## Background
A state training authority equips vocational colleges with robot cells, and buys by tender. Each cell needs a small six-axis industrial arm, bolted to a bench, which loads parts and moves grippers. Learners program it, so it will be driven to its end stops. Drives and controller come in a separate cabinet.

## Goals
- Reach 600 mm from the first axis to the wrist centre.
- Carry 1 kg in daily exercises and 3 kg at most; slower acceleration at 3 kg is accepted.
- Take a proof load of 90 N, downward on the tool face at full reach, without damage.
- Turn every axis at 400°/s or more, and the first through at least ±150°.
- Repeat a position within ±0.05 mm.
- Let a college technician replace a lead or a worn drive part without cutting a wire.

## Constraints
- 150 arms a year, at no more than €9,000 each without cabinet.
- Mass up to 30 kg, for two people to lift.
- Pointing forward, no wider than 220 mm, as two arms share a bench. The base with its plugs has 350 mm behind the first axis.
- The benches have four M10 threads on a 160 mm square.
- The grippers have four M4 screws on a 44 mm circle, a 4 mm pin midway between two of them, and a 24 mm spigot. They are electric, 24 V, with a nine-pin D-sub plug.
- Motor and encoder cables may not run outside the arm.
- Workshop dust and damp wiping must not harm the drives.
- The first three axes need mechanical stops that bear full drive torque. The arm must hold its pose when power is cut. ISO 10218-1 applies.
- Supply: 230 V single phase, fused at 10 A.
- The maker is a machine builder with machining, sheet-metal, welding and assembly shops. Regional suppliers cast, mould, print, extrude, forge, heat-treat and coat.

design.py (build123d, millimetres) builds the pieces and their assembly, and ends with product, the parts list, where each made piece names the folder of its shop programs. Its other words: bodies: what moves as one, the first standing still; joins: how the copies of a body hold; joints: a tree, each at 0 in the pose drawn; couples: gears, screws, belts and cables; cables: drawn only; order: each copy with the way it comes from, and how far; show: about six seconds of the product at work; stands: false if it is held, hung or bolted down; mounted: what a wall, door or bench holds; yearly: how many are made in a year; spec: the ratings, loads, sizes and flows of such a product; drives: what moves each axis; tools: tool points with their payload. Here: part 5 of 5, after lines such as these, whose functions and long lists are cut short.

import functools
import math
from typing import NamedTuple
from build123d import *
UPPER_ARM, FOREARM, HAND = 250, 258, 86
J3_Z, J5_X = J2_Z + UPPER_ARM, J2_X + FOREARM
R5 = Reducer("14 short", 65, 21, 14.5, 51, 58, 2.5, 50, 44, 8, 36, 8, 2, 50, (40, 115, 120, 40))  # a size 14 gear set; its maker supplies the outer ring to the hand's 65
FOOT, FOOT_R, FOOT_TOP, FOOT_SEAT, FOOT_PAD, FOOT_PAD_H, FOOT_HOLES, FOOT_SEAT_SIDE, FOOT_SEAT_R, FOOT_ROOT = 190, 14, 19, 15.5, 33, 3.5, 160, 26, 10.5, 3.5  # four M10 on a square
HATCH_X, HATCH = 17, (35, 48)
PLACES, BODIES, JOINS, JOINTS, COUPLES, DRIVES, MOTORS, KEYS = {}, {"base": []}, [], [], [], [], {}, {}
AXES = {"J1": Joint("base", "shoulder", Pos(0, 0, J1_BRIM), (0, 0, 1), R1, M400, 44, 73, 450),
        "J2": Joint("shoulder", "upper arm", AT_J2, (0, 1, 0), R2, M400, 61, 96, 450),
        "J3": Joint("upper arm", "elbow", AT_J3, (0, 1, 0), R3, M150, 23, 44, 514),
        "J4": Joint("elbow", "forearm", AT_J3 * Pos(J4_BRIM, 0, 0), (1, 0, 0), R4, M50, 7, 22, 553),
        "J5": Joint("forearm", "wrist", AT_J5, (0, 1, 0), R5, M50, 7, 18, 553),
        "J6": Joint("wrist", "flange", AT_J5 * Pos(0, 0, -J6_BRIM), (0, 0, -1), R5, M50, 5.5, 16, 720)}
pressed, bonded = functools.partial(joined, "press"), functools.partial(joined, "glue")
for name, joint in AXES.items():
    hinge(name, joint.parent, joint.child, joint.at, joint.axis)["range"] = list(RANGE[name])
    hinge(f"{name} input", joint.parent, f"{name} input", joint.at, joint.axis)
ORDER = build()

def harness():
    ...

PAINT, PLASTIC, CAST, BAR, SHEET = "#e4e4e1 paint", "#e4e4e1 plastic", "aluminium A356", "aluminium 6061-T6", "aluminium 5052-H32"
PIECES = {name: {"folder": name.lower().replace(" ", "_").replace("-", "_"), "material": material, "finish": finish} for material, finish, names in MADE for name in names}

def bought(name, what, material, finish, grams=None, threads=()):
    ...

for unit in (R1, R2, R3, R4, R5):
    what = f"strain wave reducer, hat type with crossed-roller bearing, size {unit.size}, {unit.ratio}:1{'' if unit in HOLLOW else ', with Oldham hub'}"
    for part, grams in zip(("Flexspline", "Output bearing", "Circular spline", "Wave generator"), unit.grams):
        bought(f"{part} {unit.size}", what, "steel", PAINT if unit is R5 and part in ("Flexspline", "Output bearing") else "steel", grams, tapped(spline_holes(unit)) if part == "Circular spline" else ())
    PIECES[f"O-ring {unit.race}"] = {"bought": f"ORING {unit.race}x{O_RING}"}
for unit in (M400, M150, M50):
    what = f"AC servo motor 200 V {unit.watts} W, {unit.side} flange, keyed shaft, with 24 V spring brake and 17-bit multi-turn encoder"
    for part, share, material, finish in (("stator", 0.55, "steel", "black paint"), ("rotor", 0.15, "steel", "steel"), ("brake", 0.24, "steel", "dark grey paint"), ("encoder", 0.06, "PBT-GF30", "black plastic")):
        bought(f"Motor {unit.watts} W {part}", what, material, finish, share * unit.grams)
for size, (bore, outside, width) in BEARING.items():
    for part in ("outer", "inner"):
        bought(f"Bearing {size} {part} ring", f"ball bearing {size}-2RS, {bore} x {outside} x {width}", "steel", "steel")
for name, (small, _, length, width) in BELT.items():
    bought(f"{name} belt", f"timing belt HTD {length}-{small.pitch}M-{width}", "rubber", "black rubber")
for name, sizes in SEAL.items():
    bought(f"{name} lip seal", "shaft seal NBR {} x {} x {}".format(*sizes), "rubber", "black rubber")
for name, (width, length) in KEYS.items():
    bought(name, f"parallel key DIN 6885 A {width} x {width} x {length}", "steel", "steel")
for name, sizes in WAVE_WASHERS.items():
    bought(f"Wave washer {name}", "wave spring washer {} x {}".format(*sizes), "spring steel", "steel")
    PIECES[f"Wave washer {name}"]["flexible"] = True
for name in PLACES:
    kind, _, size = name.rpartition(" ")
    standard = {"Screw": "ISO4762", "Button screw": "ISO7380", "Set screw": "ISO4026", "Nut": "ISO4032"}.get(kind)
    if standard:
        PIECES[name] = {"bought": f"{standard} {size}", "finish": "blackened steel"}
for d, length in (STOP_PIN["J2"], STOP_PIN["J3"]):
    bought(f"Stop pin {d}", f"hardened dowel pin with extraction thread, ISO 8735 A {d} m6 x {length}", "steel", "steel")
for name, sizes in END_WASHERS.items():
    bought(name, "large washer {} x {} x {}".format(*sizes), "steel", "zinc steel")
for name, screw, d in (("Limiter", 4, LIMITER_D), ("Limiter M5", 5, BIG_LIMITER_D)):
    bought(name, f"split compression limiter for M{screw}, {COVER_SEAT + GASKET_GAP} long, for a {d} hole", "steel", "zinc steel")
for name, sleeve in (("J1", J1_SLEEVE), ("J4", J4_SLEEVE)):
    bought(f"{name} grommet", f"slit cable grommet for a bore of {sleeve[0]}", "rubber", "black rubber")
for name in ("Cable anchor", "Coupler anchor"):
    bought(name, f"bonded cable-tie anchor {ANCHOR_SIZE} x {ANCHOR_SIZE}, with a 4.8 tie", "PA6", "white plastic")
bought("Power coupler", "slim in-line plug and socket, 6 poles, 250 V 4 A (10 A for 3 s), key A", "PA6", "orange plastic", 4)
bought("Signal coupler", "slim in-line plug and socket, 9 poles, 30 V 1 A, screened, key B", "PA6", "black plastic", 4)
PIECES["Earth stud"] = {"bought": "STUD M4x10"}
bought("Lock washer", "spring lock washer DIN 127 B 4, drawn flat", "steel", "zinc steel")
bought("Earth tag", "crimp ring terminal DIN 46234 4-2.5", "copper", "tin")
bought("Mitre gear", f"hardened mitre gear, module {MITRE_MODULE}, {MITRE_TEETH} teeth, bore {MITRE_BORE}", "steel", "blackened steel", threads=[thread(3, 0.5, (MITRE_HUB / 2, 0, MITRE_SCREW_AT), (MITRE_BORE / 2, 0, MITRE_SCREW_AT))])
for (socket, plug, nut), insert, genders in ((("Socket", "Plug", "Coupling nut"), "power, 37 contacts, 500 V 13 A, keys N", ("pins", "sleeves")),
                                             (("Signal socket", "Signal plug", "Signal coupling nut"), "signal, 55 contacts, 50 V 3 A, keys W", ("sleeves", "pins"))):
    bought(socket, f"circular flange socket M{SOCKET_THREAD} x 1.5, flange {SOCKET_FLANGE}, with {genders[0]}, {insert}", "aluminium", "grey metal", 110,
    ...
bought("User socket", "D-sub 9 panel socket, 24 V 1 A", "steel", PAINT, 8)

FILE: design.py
bought("Dust cap", "dust cap for D-sub 9", "TPE", PLASTIC, 2)
bought("Hatch plug", f"rectangular blanking plug {HATCH[0]} x {HATCH[1]}, with flange and pull tab", "rubber", "black rubber")
bought("Cell", "lithium cell ER14250 3.6 V, 1/2 AA, with lead and plug", "steel", "purple plastic", 10)

WORK_POSES = [(-50, 35, 10, 0, -45, 0), (-50, 55, 5, 0, -60, 90), (-50, 25, 0, 0, -25, 90), (60, 20, -25, 100, -70, -120), (60, 50, 15, 0, -65, -200), (125, -20, -70, -110, -140, 200), (0, 0, 0, 0, 0, 0)]

product = {
    "name": "Six-axis industrial arm, 600 mm, 3 kg",
    "yearly": 150,
    "pieces": PIECES,
    "bodies": BODIES,
    "joins": JOINS,
    "joints": JOINTS,
    "couples": COUPLES,
    "drives": DRIVES,
    "tools": [{"on": "Tool flange-1", "at": [J5_X, 0, J3_Z - HAND], "payload_kg": 3}],
    # The cabinet (230 V, fused at 10 A; not drawn) holds six servo drives, a 24 V 3 A brake supply, a 5 V 2 A encoder supply and the two-channel
    # stop circuit, whose buttons take the torque off all drives and drop the brakes. The harness ends at the two sockets.
    # Lower socket, 200 V three-phase and 24 V: one lead a motor with U, V, W, earth and two brake cores. The base and the connector plate each
    # have an earth lead and a screw or stud of their own; each other casting is earthed by the motor that is bolted to its bare face.
    #   J1, J2: drives 1 and 2, 2.8 A, 8.5 A peak, AWG 20; brakes 0.3 A, AWG 26.   J3: drive 3, 1.5 A, 4.5 A peak, AWG 24; brake 0.25 A.
    #   J4, J5, J6: drives 4 to 6, 0.6 A, 1.8 A peak, AWG 24; brakes 0.25 A.
    # Upper socket, 5 V: one screened lead an encoder, 0.15 A, RS-485 to its drive; nine user cores, 24 V 1 A, to the socket on the elbow.
    # Back-up, 3.6 V, 0.2 mA: four cells plug into the battery board, each behind a diode and all behind a 100 mA fuse; its lead is spliced into all
    # six encoder leads behind the upper socket. Cells are changed with the cabinet on. Each lead is drawn as one cable with all its cores
    "cables": harness(),
    "order": ORDER,
    "show": [{"move": dict(zip(AXES, pose)), "seconds": 1} for pose in WORK_POSES],
    "stands": False,
    "mounted": ["Base-1"],
    "spec": {"grams": 27000,
             "mates": [["Base-1", f"holes {FOOT_HOLES}"], ["Tool flange-1", f"PCD {R5.spline_pcd}"]],
             "loads": [{"on": "Tool flange-1", "newtons": 90, "way": [0, 0, -1]}]},  # a proof load, three times the payload; the controller accelerates less with a full load
}
